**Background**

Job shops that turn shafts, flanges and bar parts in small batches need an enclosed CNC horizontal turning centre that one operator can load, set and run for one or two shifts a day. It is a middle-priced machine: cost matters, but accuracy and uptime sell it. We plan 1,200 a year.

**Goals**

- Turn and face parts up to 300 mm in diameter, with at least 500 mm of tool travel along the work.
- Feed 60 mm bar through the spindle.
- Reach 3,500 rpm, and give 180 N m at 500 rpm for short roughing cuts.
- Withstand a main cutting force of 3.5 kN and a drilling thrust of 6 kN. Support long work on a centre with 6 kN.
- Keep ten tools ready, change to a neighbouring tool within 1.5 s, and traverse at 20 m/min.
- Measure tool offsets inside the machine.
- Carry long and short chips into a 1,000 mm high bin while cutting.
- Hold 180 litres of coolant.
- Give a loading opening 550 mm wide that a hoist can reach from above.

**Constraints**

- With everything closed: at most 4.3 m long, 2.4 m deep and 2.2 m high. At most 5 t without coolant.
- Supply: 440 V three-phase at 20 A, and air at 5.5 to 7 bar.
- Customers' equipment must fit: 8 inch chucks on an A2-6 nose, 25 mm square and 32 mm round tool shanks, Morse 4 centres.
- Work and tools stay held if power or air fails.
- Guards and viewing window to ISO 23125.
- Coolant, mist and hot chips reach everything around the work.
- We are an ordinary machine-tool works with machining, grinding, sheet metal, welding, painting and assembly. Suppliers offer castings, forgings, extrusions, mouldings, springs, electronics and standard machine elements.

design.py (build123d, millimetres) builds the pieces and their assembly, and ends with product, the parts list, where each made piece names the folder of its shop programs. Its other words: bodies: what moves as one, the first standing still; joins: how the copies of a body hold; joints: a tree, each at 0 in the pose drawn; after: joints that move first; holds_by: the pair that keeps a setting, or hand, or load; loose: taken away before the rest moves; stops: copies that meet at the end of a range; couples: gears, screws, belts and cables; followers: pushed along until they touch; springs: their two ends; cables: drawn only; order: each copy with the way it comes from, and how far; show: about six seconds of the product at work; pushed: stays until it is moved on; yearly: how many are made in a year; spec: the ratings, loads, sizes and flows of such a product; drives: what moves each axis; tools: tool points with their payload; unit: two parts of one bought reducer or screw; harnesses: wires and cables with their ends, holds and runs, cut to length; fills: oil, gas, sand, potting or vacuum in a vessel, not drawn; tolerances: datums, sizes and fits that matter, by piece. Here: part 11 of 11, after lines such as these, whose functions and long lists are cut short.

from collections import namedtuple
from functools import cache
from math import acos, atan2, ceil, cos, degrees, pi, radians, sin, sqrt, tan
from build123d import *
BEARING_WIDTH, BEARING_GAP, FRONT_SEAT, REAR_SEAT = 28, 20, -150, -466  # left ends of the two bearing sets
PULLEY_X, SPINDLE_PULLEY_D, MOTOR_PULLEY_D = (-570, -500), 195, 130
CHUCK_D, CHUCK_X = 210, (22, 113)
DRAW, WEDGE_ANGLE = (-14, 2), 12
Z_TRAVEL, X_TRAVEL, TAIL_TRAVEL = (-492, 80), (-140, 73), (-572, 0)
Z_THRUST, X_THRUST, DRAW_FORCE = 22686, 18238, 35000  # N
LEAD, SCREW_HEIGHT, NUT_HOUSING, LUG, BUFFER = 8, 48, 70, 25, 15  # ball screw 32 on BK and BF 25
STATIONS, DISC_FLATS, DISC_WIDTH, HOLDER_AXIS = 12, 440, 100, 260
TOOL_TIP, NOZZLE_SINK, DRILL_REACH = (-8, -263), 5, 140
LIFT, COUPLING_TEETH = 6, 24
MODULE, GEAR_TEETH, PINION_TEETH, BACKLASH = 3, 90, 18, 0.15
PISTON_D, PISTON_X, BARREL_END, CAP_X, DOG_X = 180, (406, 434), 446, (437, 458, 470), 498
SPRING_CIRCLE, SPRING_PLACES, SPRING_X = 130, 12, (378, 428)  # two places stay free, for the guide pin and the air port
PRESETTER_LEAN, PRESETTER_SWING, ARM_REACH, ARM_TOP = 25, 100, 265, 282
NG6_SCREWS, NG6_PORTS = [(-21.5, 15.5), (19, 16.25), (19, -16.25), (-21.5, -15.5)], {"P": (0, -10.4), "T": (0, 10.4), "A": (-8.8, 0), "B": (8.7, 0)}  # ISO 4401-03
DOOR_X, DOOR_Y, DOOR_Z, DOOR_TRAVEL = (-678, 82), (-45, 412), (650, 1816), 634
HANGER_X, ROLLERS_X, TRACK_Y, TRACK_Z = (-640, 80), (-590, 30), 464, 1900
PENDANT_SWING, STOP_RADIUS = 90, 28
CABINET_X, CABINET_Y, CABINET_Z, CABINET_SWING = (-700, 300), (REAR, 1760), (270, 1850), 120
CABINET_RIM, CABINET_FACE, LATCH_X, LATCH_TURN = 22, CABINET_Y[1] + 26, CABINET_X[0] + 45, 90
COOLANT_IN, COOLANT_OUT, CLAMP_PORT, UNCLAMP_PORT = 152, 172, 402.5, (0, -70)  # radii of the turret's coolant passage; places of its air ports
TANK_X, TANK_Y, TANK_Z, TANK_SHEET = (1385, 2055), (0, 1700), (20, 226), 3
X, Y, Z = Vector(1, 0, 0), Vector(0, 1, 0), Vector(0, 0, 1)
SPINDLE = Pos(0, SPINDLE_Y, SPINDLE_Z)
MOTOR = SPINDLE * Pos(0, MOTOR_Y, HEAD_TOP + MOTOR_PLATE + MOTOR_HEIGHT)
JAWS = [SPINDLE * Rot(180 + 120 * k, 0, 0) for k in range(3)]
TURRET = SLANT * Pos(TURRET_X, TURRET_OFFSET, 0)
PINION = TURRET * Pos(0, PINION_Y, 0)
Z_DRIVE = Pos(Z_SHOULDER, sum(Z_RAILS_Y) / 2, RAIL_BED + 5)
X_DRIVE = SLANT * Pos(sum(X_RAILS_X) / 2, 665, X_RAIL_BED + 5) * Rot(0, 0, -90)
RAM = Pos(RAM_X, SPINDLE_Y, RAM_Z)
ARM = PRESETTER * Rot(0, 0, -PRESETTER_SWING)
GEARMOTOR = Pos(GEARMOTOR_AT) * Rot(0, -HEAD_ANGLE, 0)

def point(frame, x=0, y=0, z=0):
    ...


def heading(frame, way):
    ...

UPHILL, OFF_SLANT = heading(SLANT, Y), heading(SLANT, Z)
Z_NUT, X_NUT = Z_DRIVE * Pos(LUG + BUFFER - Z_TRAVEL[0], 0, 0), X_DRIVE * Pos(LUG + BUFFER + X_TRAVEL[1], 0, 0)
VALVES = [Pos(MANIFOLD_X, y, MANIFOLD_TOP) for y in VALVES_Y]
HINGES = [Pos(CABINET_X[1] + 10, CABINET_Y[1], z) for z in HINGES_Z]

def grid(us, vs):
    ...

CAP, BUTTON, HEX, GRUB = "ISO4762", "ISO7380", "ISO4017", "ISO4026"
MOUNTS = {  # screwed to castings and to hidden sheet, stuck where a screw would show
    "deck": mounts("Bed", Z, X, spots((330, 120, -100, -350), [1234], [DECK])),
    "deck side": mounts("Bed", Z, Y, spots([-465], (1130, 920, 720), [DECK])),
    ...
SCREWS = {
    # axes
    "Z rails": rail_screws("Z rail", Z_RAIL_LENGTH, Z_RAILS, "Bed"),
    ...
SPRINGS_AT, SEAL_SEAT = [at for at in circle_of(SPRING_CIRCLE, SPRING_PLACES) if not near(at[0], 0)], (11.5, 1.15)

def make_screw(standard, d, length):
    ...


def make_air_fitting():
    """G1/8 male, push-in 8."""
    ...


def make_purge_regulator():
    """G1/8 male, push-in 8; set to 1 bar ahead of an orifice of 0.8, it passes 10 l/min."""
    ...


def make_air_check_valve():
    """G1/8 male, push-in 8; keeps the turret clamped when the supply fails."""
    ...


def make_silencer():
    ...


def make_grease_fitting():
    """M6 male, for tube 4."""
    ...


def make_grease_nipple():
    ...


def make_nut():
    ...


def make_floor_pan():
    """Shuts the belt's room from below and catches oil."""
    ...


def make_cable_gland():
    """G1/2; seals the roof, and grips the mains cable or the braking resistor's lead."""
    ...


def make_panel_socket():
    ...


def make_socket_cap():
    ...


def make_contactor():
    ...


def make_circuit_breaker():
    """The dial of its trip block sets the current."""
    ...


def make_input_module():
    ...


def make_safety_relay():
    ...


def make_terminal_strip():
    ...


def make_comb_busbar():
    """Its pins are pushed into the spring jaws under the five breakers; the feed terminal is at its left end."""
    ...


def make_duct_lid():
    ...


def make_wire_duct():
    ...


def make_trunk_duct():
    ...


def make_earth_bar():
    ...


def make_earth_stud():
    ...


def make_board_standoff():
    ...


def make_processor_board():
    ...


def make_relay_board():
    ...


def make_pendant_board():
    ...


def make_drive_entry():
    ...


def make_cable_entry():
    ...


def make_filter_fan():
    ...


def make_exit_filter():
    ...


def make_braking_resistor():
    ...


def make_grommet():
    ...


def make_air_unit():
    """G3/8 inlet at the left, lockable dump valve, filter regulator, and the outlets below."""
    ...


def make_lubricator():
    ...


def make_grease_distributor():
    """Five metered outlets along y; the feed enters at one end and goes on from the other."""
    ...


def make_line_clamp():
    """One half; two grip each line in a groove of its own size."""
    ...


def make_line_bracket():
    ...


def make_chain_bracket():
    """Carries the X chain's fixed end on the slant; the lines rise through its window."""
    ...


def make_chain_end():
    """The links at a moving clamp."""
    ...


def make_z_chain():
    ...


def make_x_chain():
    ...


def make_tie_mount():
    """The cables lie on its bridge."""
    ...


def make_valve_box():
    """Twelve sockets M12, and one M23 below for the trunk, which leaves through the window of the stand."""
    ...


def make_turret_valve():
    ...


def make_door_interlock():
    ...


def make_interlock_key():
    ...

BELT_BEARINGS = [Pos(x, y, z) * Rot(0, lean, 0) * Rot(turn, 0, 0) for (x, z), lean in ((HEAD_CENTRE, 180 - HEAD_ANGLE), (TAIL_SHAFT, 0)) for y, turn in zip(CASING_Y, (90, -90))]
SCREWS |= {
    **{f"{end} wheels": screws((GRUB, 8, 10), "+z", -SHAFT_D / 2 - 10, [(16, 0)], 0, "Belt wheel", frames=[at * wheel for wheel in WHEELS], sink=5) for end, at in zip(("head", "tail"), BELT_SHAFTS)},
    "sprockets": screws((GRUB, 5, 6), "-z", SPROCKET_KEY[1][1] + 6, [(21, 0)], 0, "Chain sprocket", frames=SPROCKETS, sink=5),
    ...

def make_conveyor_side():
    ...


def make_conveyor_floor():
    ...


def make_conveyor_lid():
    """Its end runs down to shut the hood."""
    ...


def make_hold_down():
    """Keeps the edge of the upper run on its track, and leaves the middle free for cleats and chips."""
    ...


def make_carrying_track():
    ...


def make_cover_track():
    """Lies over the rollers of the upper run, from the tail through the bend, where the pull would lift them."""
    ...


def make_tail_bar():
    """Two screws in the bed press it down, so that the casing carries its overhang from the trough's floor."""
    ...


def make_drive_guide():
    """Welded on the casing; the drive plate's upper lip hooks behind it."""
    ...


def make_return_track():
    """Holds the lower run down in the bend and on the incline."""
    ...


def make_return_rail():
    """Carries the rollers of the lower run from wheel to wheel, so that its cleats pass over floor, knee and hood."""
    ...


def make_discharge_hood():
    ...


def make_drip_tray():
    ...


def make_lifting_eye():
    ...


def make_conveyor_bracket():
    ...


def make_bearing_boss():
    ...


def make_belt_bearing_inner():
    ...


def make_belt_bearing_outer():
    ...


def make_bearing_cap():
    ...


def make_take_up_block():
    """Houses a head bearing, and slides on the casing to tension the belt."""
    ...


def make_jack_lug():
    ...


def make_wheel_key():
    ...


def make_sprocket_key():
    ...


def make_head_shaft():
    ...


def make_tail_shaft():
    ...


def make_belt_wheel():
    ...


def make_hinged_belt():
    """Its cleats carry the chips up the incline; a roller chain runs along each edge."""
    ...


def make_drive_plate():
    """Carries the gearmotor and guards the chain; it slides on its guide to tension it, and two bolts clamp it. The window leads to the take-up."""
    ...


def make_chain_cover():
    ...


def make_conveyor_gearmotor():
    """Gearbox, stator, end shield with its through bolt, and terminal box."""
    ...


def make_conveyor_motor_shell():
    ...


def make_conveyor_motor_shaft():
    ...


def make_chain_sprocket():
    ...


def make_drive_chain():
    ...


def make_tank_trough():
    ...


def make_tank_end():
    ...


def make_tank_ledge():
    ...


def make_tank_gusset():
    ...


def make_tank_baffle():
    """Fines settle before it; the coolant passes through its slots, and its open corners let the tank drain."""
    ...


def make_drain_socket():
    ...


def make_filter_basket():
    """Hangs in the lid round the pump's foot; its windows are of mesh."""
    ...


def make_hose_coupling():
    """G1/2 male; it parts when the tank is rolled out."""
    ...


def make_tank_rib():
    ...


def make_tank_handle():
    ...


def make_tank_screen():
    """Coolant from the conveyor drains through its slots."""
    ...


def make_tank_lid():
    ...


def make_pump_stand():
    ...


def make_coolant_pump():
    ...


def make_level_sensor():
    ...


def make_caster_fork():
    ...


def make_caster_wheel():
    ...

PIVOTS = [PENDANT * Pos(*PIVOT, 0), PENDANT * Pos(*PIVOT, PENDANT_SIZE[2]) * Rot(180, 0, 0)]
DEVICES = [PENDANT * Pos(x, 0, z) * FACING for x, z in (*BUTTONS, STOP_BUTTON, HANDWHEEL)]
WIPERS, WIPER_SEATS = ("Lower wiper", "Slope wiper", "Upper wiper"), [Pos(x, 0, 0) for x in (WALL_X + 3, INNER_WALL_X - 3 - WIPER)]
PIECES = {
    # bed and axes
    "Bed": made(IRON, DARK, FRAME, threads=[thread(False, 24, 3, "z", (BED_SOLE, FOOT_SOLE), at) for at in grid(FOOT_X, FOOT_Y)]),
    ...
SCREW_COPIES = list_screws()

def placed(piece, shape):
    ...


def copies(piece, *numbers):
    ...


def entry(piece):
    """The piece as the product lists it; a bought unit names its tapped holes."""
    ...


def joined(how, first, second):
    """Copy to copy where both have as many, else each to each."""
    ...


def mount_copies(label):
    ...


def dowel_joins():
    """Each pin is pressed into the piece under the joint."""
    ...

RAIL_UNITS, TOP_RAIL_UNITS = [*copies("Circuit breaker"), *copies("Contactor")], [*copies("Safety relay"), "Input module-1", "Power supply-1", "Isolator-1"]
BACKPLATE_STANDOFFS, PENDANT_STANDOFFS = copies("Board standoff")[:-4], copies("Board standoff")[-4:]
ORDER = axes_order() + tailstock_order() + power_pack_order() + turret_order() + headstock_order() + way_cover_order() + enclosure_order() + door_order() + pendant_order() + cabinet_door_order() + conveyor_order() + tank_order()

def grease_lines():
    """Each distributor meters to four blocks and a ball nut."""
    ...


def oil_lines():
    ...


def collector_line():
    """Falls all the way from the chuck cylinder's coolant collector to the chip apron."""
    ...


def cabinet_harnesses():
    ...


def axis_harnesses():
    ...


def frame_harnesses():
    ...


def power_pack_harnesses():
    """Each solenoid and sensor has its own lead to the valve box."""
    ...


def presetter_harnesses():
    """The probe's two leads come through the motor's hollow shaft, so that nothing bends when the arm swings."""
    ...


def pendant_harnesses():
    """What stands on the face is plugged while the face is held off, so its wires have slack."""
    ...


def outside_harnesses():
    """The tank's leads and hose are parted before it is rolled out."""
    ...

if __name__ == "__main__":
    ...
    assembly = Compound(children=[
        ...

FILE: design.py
        *placed("Circuit breaker", make_circuit_breaker()),  # Circuit breaker
        *placed("Input module", make_input_module()),  # Input module
        *placed("Contactor", make_contactor()),  # Contactor
        *placed("Safety relay", make_safety_relay()),  # Safety relay
        *placed("Terminal strip", make_terminal_strip()),  # Terminal strip
        *placed("Cable entry", make_cable_entry()),  # Cable entry
        *placed("Filter fan", make_filter_fan()),  # Filter fan
        *placed("Exit filter", make_exit_filter()),  # Exit filter
        *placed("Braking resistor", make_braking_resistor()),  # Braking resistor
        *placed("Cable gland", make_cable_gland()),  # Cable gland
        *placed("Panel socket", make_panel_socket()),  # Panel socket
        *placed("Socket cap", make_socket_cap()),  # Socket cap
        *placed("Wire duct", make_wire_duct()),  # Wire duct
        *placed("Trunk duct", make_trunk_duct()),  # Trunk duct

        *placed("Duct lid", make_duct_lid()),  # Duct lid
        *placed("Earth bar", make_earth_bar()),  # Earth bar
        *placed("Earth stud", make_earth_stud()),  # Earth stud
        *placed("Board standoff", make_board_standoff()),  # Board standoff
        *placed("Processor board", make_processor_board()),  # Processor board
        *placed("Relay board", make_relay_board()),  # Relay board
        *placed("Pendant board", make_pendant_board()),  # Pendant board
        *placed("Floor pan", make_floor_pan()),  # Floor pan
        *placed("Grommet", make_grommet()),  # Grommet
        *placed("Air unit", make_air_unit()),  # Air unit
        *placed("Lubricator", make_lubricator()),  # Lubricator
        *placed("Grease distributor", make_grease_distributor()),  # Grease distributor
        *placed("Grease fitting", make_grease_fitting()),  # Grease fitting
        *placed("Grease nipple", make_grease_nipple()),  # Grease nipple
        *placed("Air fitting", make_air_fitting()),  # Air fitting
        *placed("Purge regulator", make_purge_regulator()),  # Purge regulator
        *placed("Air check valve", make_air_check_valve()),  # Air check valve
        *placed("Silencer", make_silencer()),  # Silencer
        *placed("Line clamp", make_line_clamp()),  # Line clamp
        *placed("Line bracket", make_line_bracket()),  # Line bracket
        *placed("Comb busbar", make_comb_busbar()),  # Comb busbar
        *placed("Drive entry", make_drive_entry()),  # Drive entry
        *placed("Z chain", make_z_chain()),  # Z chain
        *placed("X chain", make_x_chain()),  # X chain
        *placed("Chain end", make_chain_end()),  # Chain end
        *placed("Tie mount", make_tie_mount()),  # Tie mount
        *placed("Valve box", make_valve_box()),  # Valve box
        *placed("Chain bracket", make_chain_bracket()),  # Chain bracket
        *placed("Turret valve", make_turret_valve()),  # Turret valve
        *placed("Door interlock", make_door_interlock()),  # Door interlock
        *placed("Interlock key", make_interlock_key()),  # Interlock key
        *placed("Conveyor side", make_conveyor_side()),  # Conveyor side
        *placed("Conveyor floor", make_conveyor_floor()),  # Conveyor floor
        *placed("Conveyor lid", make_conveyor_lid()),  # Conveyor lid
        *placed("Hold down", make_hold_down()),  # Hold down
        *placed("Carrying track", make_carrying_track()),  # Carrying track
        *placed("Cover track", make_cover_track()),  # Cover track
        *placed("Tail bar", make_tail_bar()),  # Tail bar
        *placed("Drive guide", make_drive_guide()),  # Drive guide
        *placed("Return track", make_return_track()),  # Return track
        *placed("Return rail", make_return_rail()),  # Return rail
        *placed("Discharge hood", make_discharge_hood()),  # Discharge hood
        *placed("Drip tray", make_drip_tray()),  # Drip tray
        *placed("Lifting eye", make_lifting_eye()),  # Lifting eye
        *placed("Conveyor bracket", make_conveyor_bracket()),  # Conveyor bracket
        *placed("Bearing boss", make_bearing_boss()),  # Bearing boss
        *placed("Bearing cap", make_bearing_cap()),  # Bearing cap
        *placed("Take up block", make_take_up_block()),  # Take up block
        *placed("Jack lug", make_jack_lug()),  # Jack lug
        *placed("Belt bearing outer", make_belt_bearing_outer()),  # Belt bearing outer
        *placed("Belt bearing inner", make_belt_bearing_inner()),  # Belt bearing inner
        *placed("Head shaft", make_head_shaft()),  # Head shaft
        *placed("Tail shaft", make_tail_shaft()),  # Tail shaft
        *placed("Belt wheel", make_belt_wheel()),  # Belt wheel
        *placed("Wheel key", make_wheel_key()),  # Wheel key
        *placed("Hinged belt", make_hinged_belt()),  # Hinged belt
        *placed("Drive plate", make_drive_plate()),  # Drive plate
        *placed("Chain cover", make_chain_cover()),  # Chain cover
        *placed("Conveyor gearmotor", make_conveyor_gearmotor()),  # Conveyor gearmotor
        *placed("Conveyor motor shell", make_conveyor_motor_shell()),  # Conveyor motor shell
        *placed("Conveyor motor shaft", make_conveyor_motor_shaft()),  # Conveyor motor shaft
        *placed("Chain sprocket", make_chain_sprocket()),  # Chain sprocket
        *placed("Sprocket key", make_sprocket_key()),  # Sprocket key
        *placed("Drive chain", make_drive_chain()),  # Drive chain
        *placed("Tank trough", make_tank_trough()),  # Tank trough
        *placed("Tank end", make_tank_end()),  # Tank end
        *placed("Tank ledge", make_tank_ledge()),  # Tank ledge
        *placed("Tank gusset", make_tank_gusset()),  # Tank gusset
        *placed("Tank baffle", make_tank_baffle()),  # Tank baffle
        *placed("Drain socket", make_drain_socket()),  # Drain socket
        *placed("Filter basket", make_filter_basket()),  # Filter basket
        *placed("Hose coupling", make_hose_coupling()),  # Hose coupling
        *placed("Tank rib", make_tank_rib()),  # Tank rib
        *placed("Tank handle", make_tank_handle()),  # Tank handle
        *placed("Tank screen", make_tank_screen()),  # Tank screen
        *placed("Tank lid", make_tank_lid()),  # Tank lid
        *placed("Pump stand", make_pump_stand()),  # Pump stand
        *placed("Coolant pump", make_coolant_pump()),  # Coolant pump
        *placed("Level sensor", make_level_sensor()),  # Level sensor
        *placed("Caster fork", make_caster_fork()),  # Caster fork
        *placed("Caster wheel", make_caster_wheel()),  # Caster wheel
        *placed("Nut", make_nut()),  # Nut
        *placed("Cap screw M8x35", make_screw(CAP, 8, 35)),  # Cap screw M8x35
        *placed("Cap screw M10x40", make_screw(CAP, 10, 40)),  # Cap screw M10x40
        *placed("Cap screw M8x25", make_screw(CAP, 8, 25)),  # Cap screw M8x25
        *placed("Cap screw M20x70", make_screw(CAP, 20, 70)),  # Cap screw M20x70
        *placed("Hexagon bolt M12x80", make_screw(HEX, 12, 80)),  # Hexagon bolt M12x80
        *placed("Set screw M8x10", make_screw(GRUB, 8, 10)),  # Set screw M8x10
        *placed("Cap screw M10x130", make_screw(CAP, 10, 130)),  # Cap screw M10x130
        *placed("Cap screw M12x120", make_screw(CAP, 12, 120)),  # Cap screw M12x120
        *placed("Cap screw M12x25", make_screw(CAP, 12, 25)),  # Cap screw M12x25
        *placed("Button screw M5x10", make_screw(BUTTON, 5, 10)),  # Button screw M5x10
        *placed("Cap screw M16x60", make_screw(CAP, 16, 60)),  # Cap screw M16x60
        *placed("Cap screw M12x70", make_screw(CAP, 12, 70)),  # Cap screw M12x70
        *placed("Cap screw M6x25", make_screw(CAP, 6, 25)),  # Cap screw M6x25
        *placed("Set screw M5x6", make_screw(GRUB, 5, 6)),  # Set screw M5x6
        *placed("Set screw M10x16", make_screw(GRUB, 10, 16)),  # Set screw M10x16
        *placed("Cap screw M5x70", make_screw(CAP, 5, 70)),  # Cap screw M5x70
        *placed("Button screw M8x16", make_screw(BUTTON, 8, 16)),  # Button screw M8x16
        *placed("Hexagon bolt M8x16", make_screw(HEX, 8, 16)),  # Hexagon bolt M8x16
        *placed("Button screw M4x10", make_screw(BUTTON, 4, 10)),  # Button screw M4x10
        *placed("Cap screw M6x12", make_screw(CAP, 6, 12)),  # Cap screw M6x12
        *placed("Button screw M3x6", make_screw(BUTTON, 3, 6)),  # Button screw M3x6
        *placed("Hexagon bolt M8x40", make_screw(HEX, 8, 40)),  # Hexagon bolt M8x40
        *placed("Cap screw M10x65", make_screw(CAP, 10, 65)),  # Cap screw M10x65
    ])

JAW_RATIO = tan(radians(WEDGE_ANGLE))
BODIES = dict.fromkeys(body for piece in PIECES.values() for body, _ in piece.copies)

product = {
    "name": "CNC horizontal turning centre",
    "yearly": 1200,
    "pieces": {piece: entry(piece) for piece in PIECES},
    "bodies": {body: [name for piece in PIECES for name, copy in zip(copies(piece), PIECES[piece].copies) if copy[0] == body] for body in BODIES},
    "joins": [
        *joined("rests", "Levelling pad", "Levelling screw"),
        ["Shaft coupling-1", "Z ball screw-1", "clamp"], ["Shaft coupling-1", "Z servo shaft-1", "clamp"],
        ["Shaft coupling-2", "X ball screw-1", "clamp"], ["Shaft coupling-2", "X servo shaft-1", "clamp"],
        ["Left way cover-1", "Saddle cheek-1", "weld"], ["Right way cover-1", "Saddle cheek-2", "weld"],  # TIG; all other welds are MIG
        *[join for piece in WIPERS for join in joined("glue", piece, "Wiper frame")], *joined("glue", "Slide wiper", "Saddle panel"),
        *joined("glue", "Cheek wiper", "Saddle cheek"),
        *dowel_joins(), ["Dowel pin-1", "Turret cylinder-1", "press"], *[[f"Dowel pin-{k}", holder, "press"] for k, holder in enumerate(copies("Boring holder"), 2)],
        *joined("weld", "Oil tank back", "Oil tank"), *joined("weld", "Oil tank front", "Oil tank"), *joined("weld", "Oil baffle", "Oil tank"),
        *joined("press", "Front bush", "Turret housing"),
        *joined("press", "Rear bush", "Turret cylinder"),
        *joined("weld", "Turret cover end", "Turret cover"),
        *joined("weld", "Cylinder end shield", "Cylinder cover"),
        *joined("snap", "Rail strip", "Tailstock rail"),
        *joined("weld", "Presetter arm", "Presetter hub"), *joined("glue", "Arm switch", "Presetter housing"), *joined("press", "Coupling seal", "Turret housing"),
        *joined("press", "Arm bearing inner", "Presetter hub"), *joined("press", "Arm bearing outer", "Presetter housing"),
        ["Stop pin-1", "Presetter hub-1", "press"], *[[post, "Presetter housing-1", "press"] for post in copies("Stop pin", 2, 3)],
        *joined("weld", "Sill end", "Sill"), *joined("weld", "Sill spout", "Sill"), *joined("glue", "Sill plug", "Sill"), *joined("glue", "Door wiper", "Door"), *joined("weld", "Roller block", "Door"),
        *joined("weld", "End cover floor", "End cover"), *joined("weld", "Bar guide", "End cover"), *joined("weld", "Post side", "Pendant post"),
        *joined("weld", "Box floor", "Rear box"),
        *joined("weld", "Apron end", "Chip apron"), ["Drain socket-2", "Apron end-1", "weld"], *joined("glue", "Apron gasket", "Apron end"), *joined("glue", "Sill seal", "Chip apron"),
        ["Window seal-1", "Door-1", "glue"], ["Window seal-2", "Door liner-1", "glue"], *joined("weld", "Window stud", "Door"),
        ["Window pane-1", "Window seal-1", "glue"],
        *joined("rests", "Air gun", "Gun peg"), *joined("rests", "Filter basket", "Tank lid"),
        *[[unit, "Mounting rail-2", "snap"] for unit in RAIL_UNITS], ["Terminal strip-1", "Mounting rail-1", "snap"],
        *[[unit, "Mounting rail-3", "snap"] for unit in TOP_RAIL_UNITS],
        *joined("weld", "Cabinet floor", "Cabinet"), *joined("weld", "Cabinet roof", "Cabinet"), *joined("glue", "Door gasket", "Cabinet door"),
        *[["Comb busbar-1", unit, "press"] for unit in copies("Circuit breaker")], ["Socket cap-1", "Panel socket-4", "press"],
        *[[mount, f"{row.host}-{row.copy}", "glue"] for label, row in MOUNTS.items() if not row.screwed for mount in mount_copies(label)],
        *[[lid, duct, "snap"] for lid, duct in zip(copies("Duct lid"), copies("Wire duct") + 2 * ["Trunk duct-1"])],
        ["Earth stud-1", "Cabinet floor-1", "press"], ["Earth stud-2", "Cabinet door-1", "press"], *joined("press", "Liner standoff", "Door liner"),
        *[[standoff, "Backplate-1", "press"] for standoff in BACKPLATE_STANDOFFS], *[[standoff, "Pendant case-1", "press"] for standoff in PENDANT_STANDOFFS],
        *[join for piece in ("Conveyor floor", "Conveyor lid", "Carrying track", "Cover track", "Return rail", "Tail bar", "Lifting eye", "Drip tray") for join in joined("weld", piece, "Conveyor side")],
        *joined("weld", "Bearing boss", "Conveyor side"), *joined("weld", "Jack lug", "Conveyor side"), *joined("press", "Bearing cap", "Bearing boss"),
        *[[ring, seat, "press"] for ring, seat in zip(copies("Belt bearing outer"), copies("Take up block") + copies("Bearing boss"))],
        *[[ring, shaft, "press"] for ring, shaft in zip(copies("Belt bearing inner"), 2 * ["Head shaft-1"] + 2 * ["Tail shaft-1"])],
        ["Drive guide-1", "Conveyor side-1", "weld"],
        *[join for piece in ("Tank end", "Tank ledge", "Tank gusset", "Tank baffle") for join in joined("weld", piece, "Tank trough")], ["Drain socket-1", "Tank trough-1", "weld"],
        *[[plate, end, "weld"] for plate, end in grid(copies("Tank ledge") + copies("Tank baffle"), copies("Tank end"))],
        *[[gusset, f"Tank ledge-{k // 4 + 1}", "weld"] for k, gusset in enumerate(copies("Tank gusset"))],
        ["Tank rib-1", "Tank end-2", "weld"], ["Tank handle-1", "Tank end-2", "weld"],
        *joined("weld", "Pump stand", "Tank lid"),
    ],
    "joints": [
        {"name": "spindle", "type": "hinge", "on": "frame", "moves": "spindle", "at": point(SPINDLE, FRONT_SEAT), "axis": X},
        {"name": "spindle rotor", "type": "hinge", "on": "frame", "moves": "spindle rotor", "at": point(MOTOR, PULLEY_X[1]), "axis": X},
        {"name": "chuck", "type": "slide", "on": "spindle", "moves": "drawtube", "at": point(SPINDLE), "axis": X, "range": DRAW},
        *[{"name": f"jaw {k}", "type": "slide", "on": "spindle", "moves": f"jaw {k}", "at": point(at, 98, 70), "axis": heading(at, Y), "range": [v * JAW_RATIO for v in DRAW]} for k, at in enumerate(JAWS, 1)],
        {"name": "z axis", "type": "slide", "on": "frame", "moves": "saddle", "at": point(Z_NUT), "axis": X, "range": Z_TRAVEL},
        {"name": "z screw", "type": "hinge", "on": "frame", "moves": "z screw", "at": point(Z_DRIVE), "axis": X},
        {"name": "x axis", "type": "slide", "on": "saddle", "moves": "cross slide", "at": point(X_NUT), "axis": UPHILL, "range": X_TRAVEL},
        {"name": "x screw", "type": "hinge", "on": "saddle", "moves": "x screw", "at": point(X_DRIVE), "axis": UPHILL},
        {"name": "turret lift", "type": "slide", "on": "cross slide", "moves": "turret piston", "at": point(TURRET, 420), "axis": -X, "range": [0, LIFT]},
        {"name": "turret index", "type": "hinge", "on": "turret piston", "moves": "turret", "at": point(TURRET, 420), "axis": X, "after": {"turret lift": LIFT}},
        {"name": "turret pinion", "type": "hinge", "on": "cross slide", "moves": "pinion", "at": point(PINION, 400), "axis": X},
        {"name": "tailstock", "type": "slide", "on": "frame", "moves": "tailstock", "at": point(RAM), "axis": X, "range": TAIL_TRAVEL},
        {"name": "presetter", "type": "hinge", "on": "frame", "moves": "presetter", "at": point(ARM), "axis": heading(ARM, Z), "range": [0, PRESETTER_SWING]},
        {"name": "door", "type": "slide", "on": "frame", "moves": "door", "at": [0, TRACK_Y, TRACK_Z], "axis": X, "range": [0, DOOR_TRAVEL]},
        {"name": "pendant", "type": "hinge", "on": "frame", "moves": "pendant", "at": point(PIVOTS[0]), "axis": -Z, "range": [0, PENDANT_SWING], "holds_by": ["Friction washer-1", "Pendant shelf-1"]},
        {"name": "handwheel", "type": "hinge", "on": "pendant", "moves": "handwheel", "at": point(DEVICES[5]), "axis": Y},
        {"name": "cabinet door", "type": "hinge", "on": "frame", "moves": "cabinet door", "at": point(HINGES[0]), "axis": -Z, "range": [0, CABINET_SWING], "after": {"lower latch": LATCH_TURN, "upper latch": LATCH_TURN}},
        *[{"name": name, "type": "hinge", "on": "cabinet door", "moves": name, "at": point(at), "axis": Y, "range": [0, LATCH_TURN], "holds_by": [f"Latch cam-{k}", f"Latch body-{k}"]} for k, (name, at) in enumerate(PIECES["Latch cam"].copies, 1)],
        {"name": "conveyor", "type": "hinge", "on": "frame", "moves": "conveyor drive", "at": point(GEARMOTOR), "axis": Y},
        {"name": "head shaft", "type": "hinge", "on": "frame", "moves": "head shaft", "at": point(BELT_BEARINGS[0]), "axis": Y},
        {"name": "tail shaft", "type": "hinge", "on": "frame", "moves": "tail shaft", "at": point(BELT_BEARINGS[2]), "axis": Y},
        {"name": "tank", "type": "slide", "on": "frame", "moves": "tank", "at": [TANK_X[0], 0, 0], "axis": X, "range": [0, 1500], "loose": True},  # it stands on its castors and is rolled away
    ],
    "stops": [
        *[{"joint": "z axis", "at": at, "between": ["Nut housing-1", buffer]} for at, buffer in zip(Z_TRAVEL, copies("Buffer", 1, 2))],
        *[{"joint": "x axis", "at": at, "between": ["Nut housing-2", buffer]} for at, buffer in zip(X_TRAVEL, copies("Buffer", 4, 3))],
        *[{"joint": "door", "at": at, "between": ["Door hanger-1", buffer]} for at, buffer in zip((0, DOOR_TRAVEL), copies("Buffer", 5, 6))],
        *[{"joint": "tailstock", "at": at, "between": ["Tailstock rod-1", "Tailstock cylinder-1"]} for at in TAIL_TRAVEL],
        *[{"joint": "chuck", "at": at, "between": ["Chuck wedge-1", stop]} for at, stop in zip(DRAW, ("Chuck plate-1", "Chuck body-1"))],
        {"joint": "turret lift", "at": 0, "between": ["Coupling ring-1", "Coupling ring-2"]},
        {"joint": "turret lift", "at": LIFT, "between": ["Turret piston-1", "Turret cylinder-1"]},
        *[{"joint": "presetter", "at": at, "between": copies("Stop pin", 1, post)} for at, post in ((PRESETTER_SWING, 2), (0, 3))],
        *[{"joint": "pendant", "at": at, "between": [SCREW_COPIES["pendant stop"][0], "Pendant shelf-1"]} for at in (0, PENDANT_SWING)],
        {"joint": "cabinet door", "at": 0, "between": ["Cabinet door-1", "Cabinet-1"]},
        {"joint": "cabinet door", "at": CABINET_SWING, "between": ["Hinge door leaf-1", "Hinge fixed leaf-1"]},
        *[{"joint": name, "at": at, "between": [f"Latch cam-{k}", f"Latch body-{k}"]} for k, (name, _) in enumerate(PIECES["Latch cam"].copies, 1) for at in (0, LATCH_TURN)],
    ],
    "couples": [
        {"follows": "spindle rotor", "drive": "spindle", "between": ["Motor pulley-1", "Spindle pulley-1"], "belt": "Spindle belt-1"},
        {"follows": "z screw", "drive": "z axis", "ratio": -360 / LEAD, "between": ["Z ball screw-1", "Z ball nut-1"], "unit": True},
        {"follows": "x screw", "drive": "x axis", "ratio": -360 / LEAD, "between": ["X ball screw-1", "X ball nut-1"], "unit": True},
        {"follows": "turret pinion", "drive": "turret index", "ratio": -GEAR_TEETH / PINION_TEETH, "between": ["Turret pinion-1", "Turret gear-1"]},
        {"follows": "head shaft", "drive": "conveyor", "between": ["Chain sprocket-2", "Chain sprocket-1"], "belt": "Drive chain-1"},
        *[{"follows": "tail shaft", "drive": "head shaft", "between": copies("Belt wheel", k + 2, k), "belt": "Hinged belt-1"} for k in (1, 2)],
    ],
    "followers": [{"joint": f"jaw {k}", "between": [f"Master jaw-{k}", "Chuck wedge-1"], "pushed": True} for k in (1, 2, 3)],
    "springs": [{"copy": name, "from": ["cross slide", point(TURRET, SPRING_X[0], *at)], "to": ["turret piston", point(TURRET, SPRING_X[1], *at)]} for name, at in zip(copies("Clamp spring"), SPRINGS_AT)],
    "drives": [
        {"joint": "spindle", "by": ["Spindle motor case-1", "Spindle motor shaft-1"], "rated": 140, "peak": 203, "speed": 24000, "brake": False},
        {"joint": "chuck", "by": ["Chuck cylinder body-1", "Chuck cylinder piston-1"], "rated": DRAW_FORCE, "peak": DRAW_FORCE, "speed": 30, "brake": True},
        {"joint": "z axis", "by": ["Z servo case-1", "Z servo shaft-1"], "rated": 7700, "peak": Z_THRUST, "speed": 400, "brake": False},
        {"joint": "x axis", "by": ["X servo case-1", "X servo shaft-1"], "rated": 7700, "peak": Z_THRUST, "speed": 400, "brake": True},
        {"joint": "turret lift", "by": ["Turret cylinder-1", "Turret piston-1"], "rated": 12000, "peak": 15000, "speed": 40, "brake": False},
        {"joint": "turret index", "by": ["Index motor case-1", "Index motor shaft-1"], "rated": 140, "peak": 420, "speed": 300, "brake": False},
        {"joint": "tailstock", "by": ["Tailstock cylinder-1", "Tailstock rod-1"], "rated": 6800, "peak": 7800, "speed": 100, "brake": False},
        {"joint": "presetter", "by": ["Presetter motor case-1", "Presetter motor shaft-1"], "rated": 12, "peak": 20, "speed": 60, "brake": True},
        {"joint": "conveyor", "by": ["Conveyor gearmotor-1", "Conveyor motor shaft-1"], "rated": 60, "peak": 60, "speed": 36, "brake": True},  # what the slip clutch passes; the loaded belt needs 25
    ],
    "tools": [{"on": "Chuck body-1", "at": point(SPINDLE, CHUCK_X[1] + 60), "payload_kg": 80}, {"on": "Turret disc-1", "at": point(TURRET, 0, -HOLDER_AXIS), "payload_kg": 40}],
    # Supply: 440 V, three phases, 20 A, through the gland in the cabinet's roof to the isolator, a 20 A breaker, and the transformer, which gives 230 V, 35 A.
    #   Its earth goes to the earth bar, and from there to drive, transformer, terminal strip, cabinet, cabinet door and, by the arm, the bed.
    #   The vector drive's power is limited so that the whole machine takes at most 14 kVA, or 18.4 A, from the mains.
    # 230 V on the breakers' comb. The 40 A breaker and contactor 1 feed the vector drive with its braking resistor and the spindle motor; fused outputs of its 325 V link feed
    #   the amplifiers of Z servo, X servo with its brake, and index motor. Three motor breakers and contactors 2 to 4 feed the oil pump with the cooler's fan (6 A),
    #   the coolant pump (3.2 A) and the conveyor (1 A); the last two and the level sensor have plugs, so that tank and conveyor come out.
    # 24 V, 10 A from the power supply, which has its own 3 A breaker. Each feed and output on the terminal strip has a fuse: 6.3 A for the relay board,
    #   4 A for the amplifiers and for the input module with the safety relays, 1.25 A for the presetter's ways and 2 A for the others. The valve box gathers the five oil solenoids, four pressure switches, the chuck's two stroke
    #   switches and the tailstock's position sensor; the junction on the turret valve gathers the two clamp switches.
    # The processor board (24 V, 0.3 A) commands amplifiers, vector drive and pendant board (24 V, 0.8 A) over RS-485, reads the spindle encoder, and
    #   works the relay board (24 V, 5 A without end) over the ribbon. Its relays switch contactors 2 to 4, five solenoids, lubricator, door lock and presetter; its inputs
    #   read the clamp switches, oil and air pressure, coolant level, probe, door and the foot pedal's socket.
    # The input module, on the pendant's RS-485 line, reads the pressure in either chuck line, both ends of the chuck's stroke, the tailstock's thrust and place,
    #   and the presetter's two switches; it works the rapid solenoid. The spindle runs only with pressure in the gripping line and neither stroke switch made.
    #   Each presetter switch stops the arm's motor at its end; spindle and rapids run only while the parked one is made.
    # Stop button and door interlock each have two channels and a safety relay; the two in series hold contactor 1, and the stop relay also feeds the relay board.
    "harnesses": [*cabinet_harnesses(), *axis_harnesses(), *frame_harnesses(), *power_pack_harnesses(), *presetter_harnesses(), *pendant_harnesses(), *outside_harnesses()],
    "cables": [*grease_lines(), *oil_lines(), collector_line()],
    "order": ORDER,
    "show": [
        {"move": {"presetter": PRESETTER_SWING, "pendant": 30}, "seconds": 0.6},
        {"move": {"presetter": 0, "chuck": -10, "turret lift": LIFT, "x axis": X_TRAVEL[1]}, "seconds": 0.6},
        {"move": {"turret index": -120}, "seconds": 0.7},
        {"move": {"turret lift": 0, "tailstock": -330}, "seconds": 0.6},
        {"move": {"z axis": -200, "x axis": -70, "spindle": 360, "conveyor": 45}, "seconds": 0.8},
        {"move": {"z axis": -400, "spindle": 1440, "conveyor": 135}, "seconds": 1.5, "steady": True},
        {"move": {"z axis": 0, "x axis": 0, "spindle": 1800, "conveyor": 180}, "seconds": 0.7},
        {"move": {"door": DOOR_TRAVEL, "pendant": 0}, "seconds": 0.9},
    ],
    # each pair is aligned and bolted, then its two dowel holes are reamed through both
    "tolerances": {"together": [SCREWS[label].pieces for label in ("headstock dowels", "housing dowels", "fixed ring dowels", "moving ring dowels", "cylinder dowels", "tailstock dowels")]},
    "fills": [{"in": "Tank trough-1", "of": "water", "litres": 208}, {"in": "Oil tank-1", "of": "mineral oil", "litres": 34}],
    "spec": {
        "grams": 4000000,
        "size": [3830, None, 1960], "volts": 440, "watts": 14900,
        "mates": [["Spindle-1", "A2-6 nose"], ["Quill-1", "MT4 socket"], ["Chuck plate-1", "A2-6 chuck"], ["Chuck plate-1", "power chuck 8 in plate"], ["Top jaw-1", "jaw 8 in"],
                  ["Bed-1", "rail bed 35"], ["Bed-1", "BK 25 base"], ["Saddle-1", "flange block 35 table"], ["Nut housing-1", "nut housing 32"], ["Servo mount-1", "servo 130 input"],
                  ["Motor plate-1", "IEC 132M base"], ["Manifold-1", "NG6 subplate"]],
        "work": [{"drive": "z axis", "by": "motor", "out": "z axis", "travel": Z_TRAVEL[1] - Z_TRAVEL[0], "newtons": Z_THRUST, "rated": Z_THRUST},
                 {"drive": "x axis", "by": "motor", "out": "x axis", "travel": X_TRAVEL[1] - X_TRAVEL[0], "newtons": X_THRUST, "rated": Z_THRUST},  # the rest lifts slide and turret
                 {"drive": "chuck", "by": "fluid", "out": "jaw 1", "travel": (DRAW[1] - DRAW[0]) * JAW_RATIO, "newtons": 28000, "rated": DRAW_FORCE}],
        "loads": [{"on": "Turning tool-1", "newtons": 4000, "way": -OFF_SLANT, "at": point(TURRET, 0, TOOL_TIP[1] + 8)}, {"on": "Quill-1", "newtons": 6800, "way": X},
                  {"joint": "spindle", "newton_metres": 203}, {"in": "Manifold-1", "bar": 40}, {"in": "Turret cylinder-1", "bar": 6.9}],
        "flows": [{"of": "water", "bar": 2, "in": point(SCREWS["coolant inlet"].places[0], z=20), "out": point(SCREWS["disc nozzles"].places[0], z=4), "bore": 3},
                  {"of": "air", "bar": 6.9, "in": point(SCREWS["unclamp port"].places[0], z=40), "out": point(TURRET, PISTON_X[1] + 1.5, *UNCLAMP_PORT), "bore": 3},
                  {"of": "oil", "bar": 40, "in": point(SCREWS["manifold inlet"].places[0], z=30), "out": point(VALVES[0], *NG6_PORTS["P"], 45), "bore": 6},
                  {"of": "oil", "bar": 40, "in": point(VALVES[0], *NG6_PORTS["A"], 45), "out": point(SCREWS["A ports"].places[0], 30, 0, 10), "bore": 5}],
    },
}
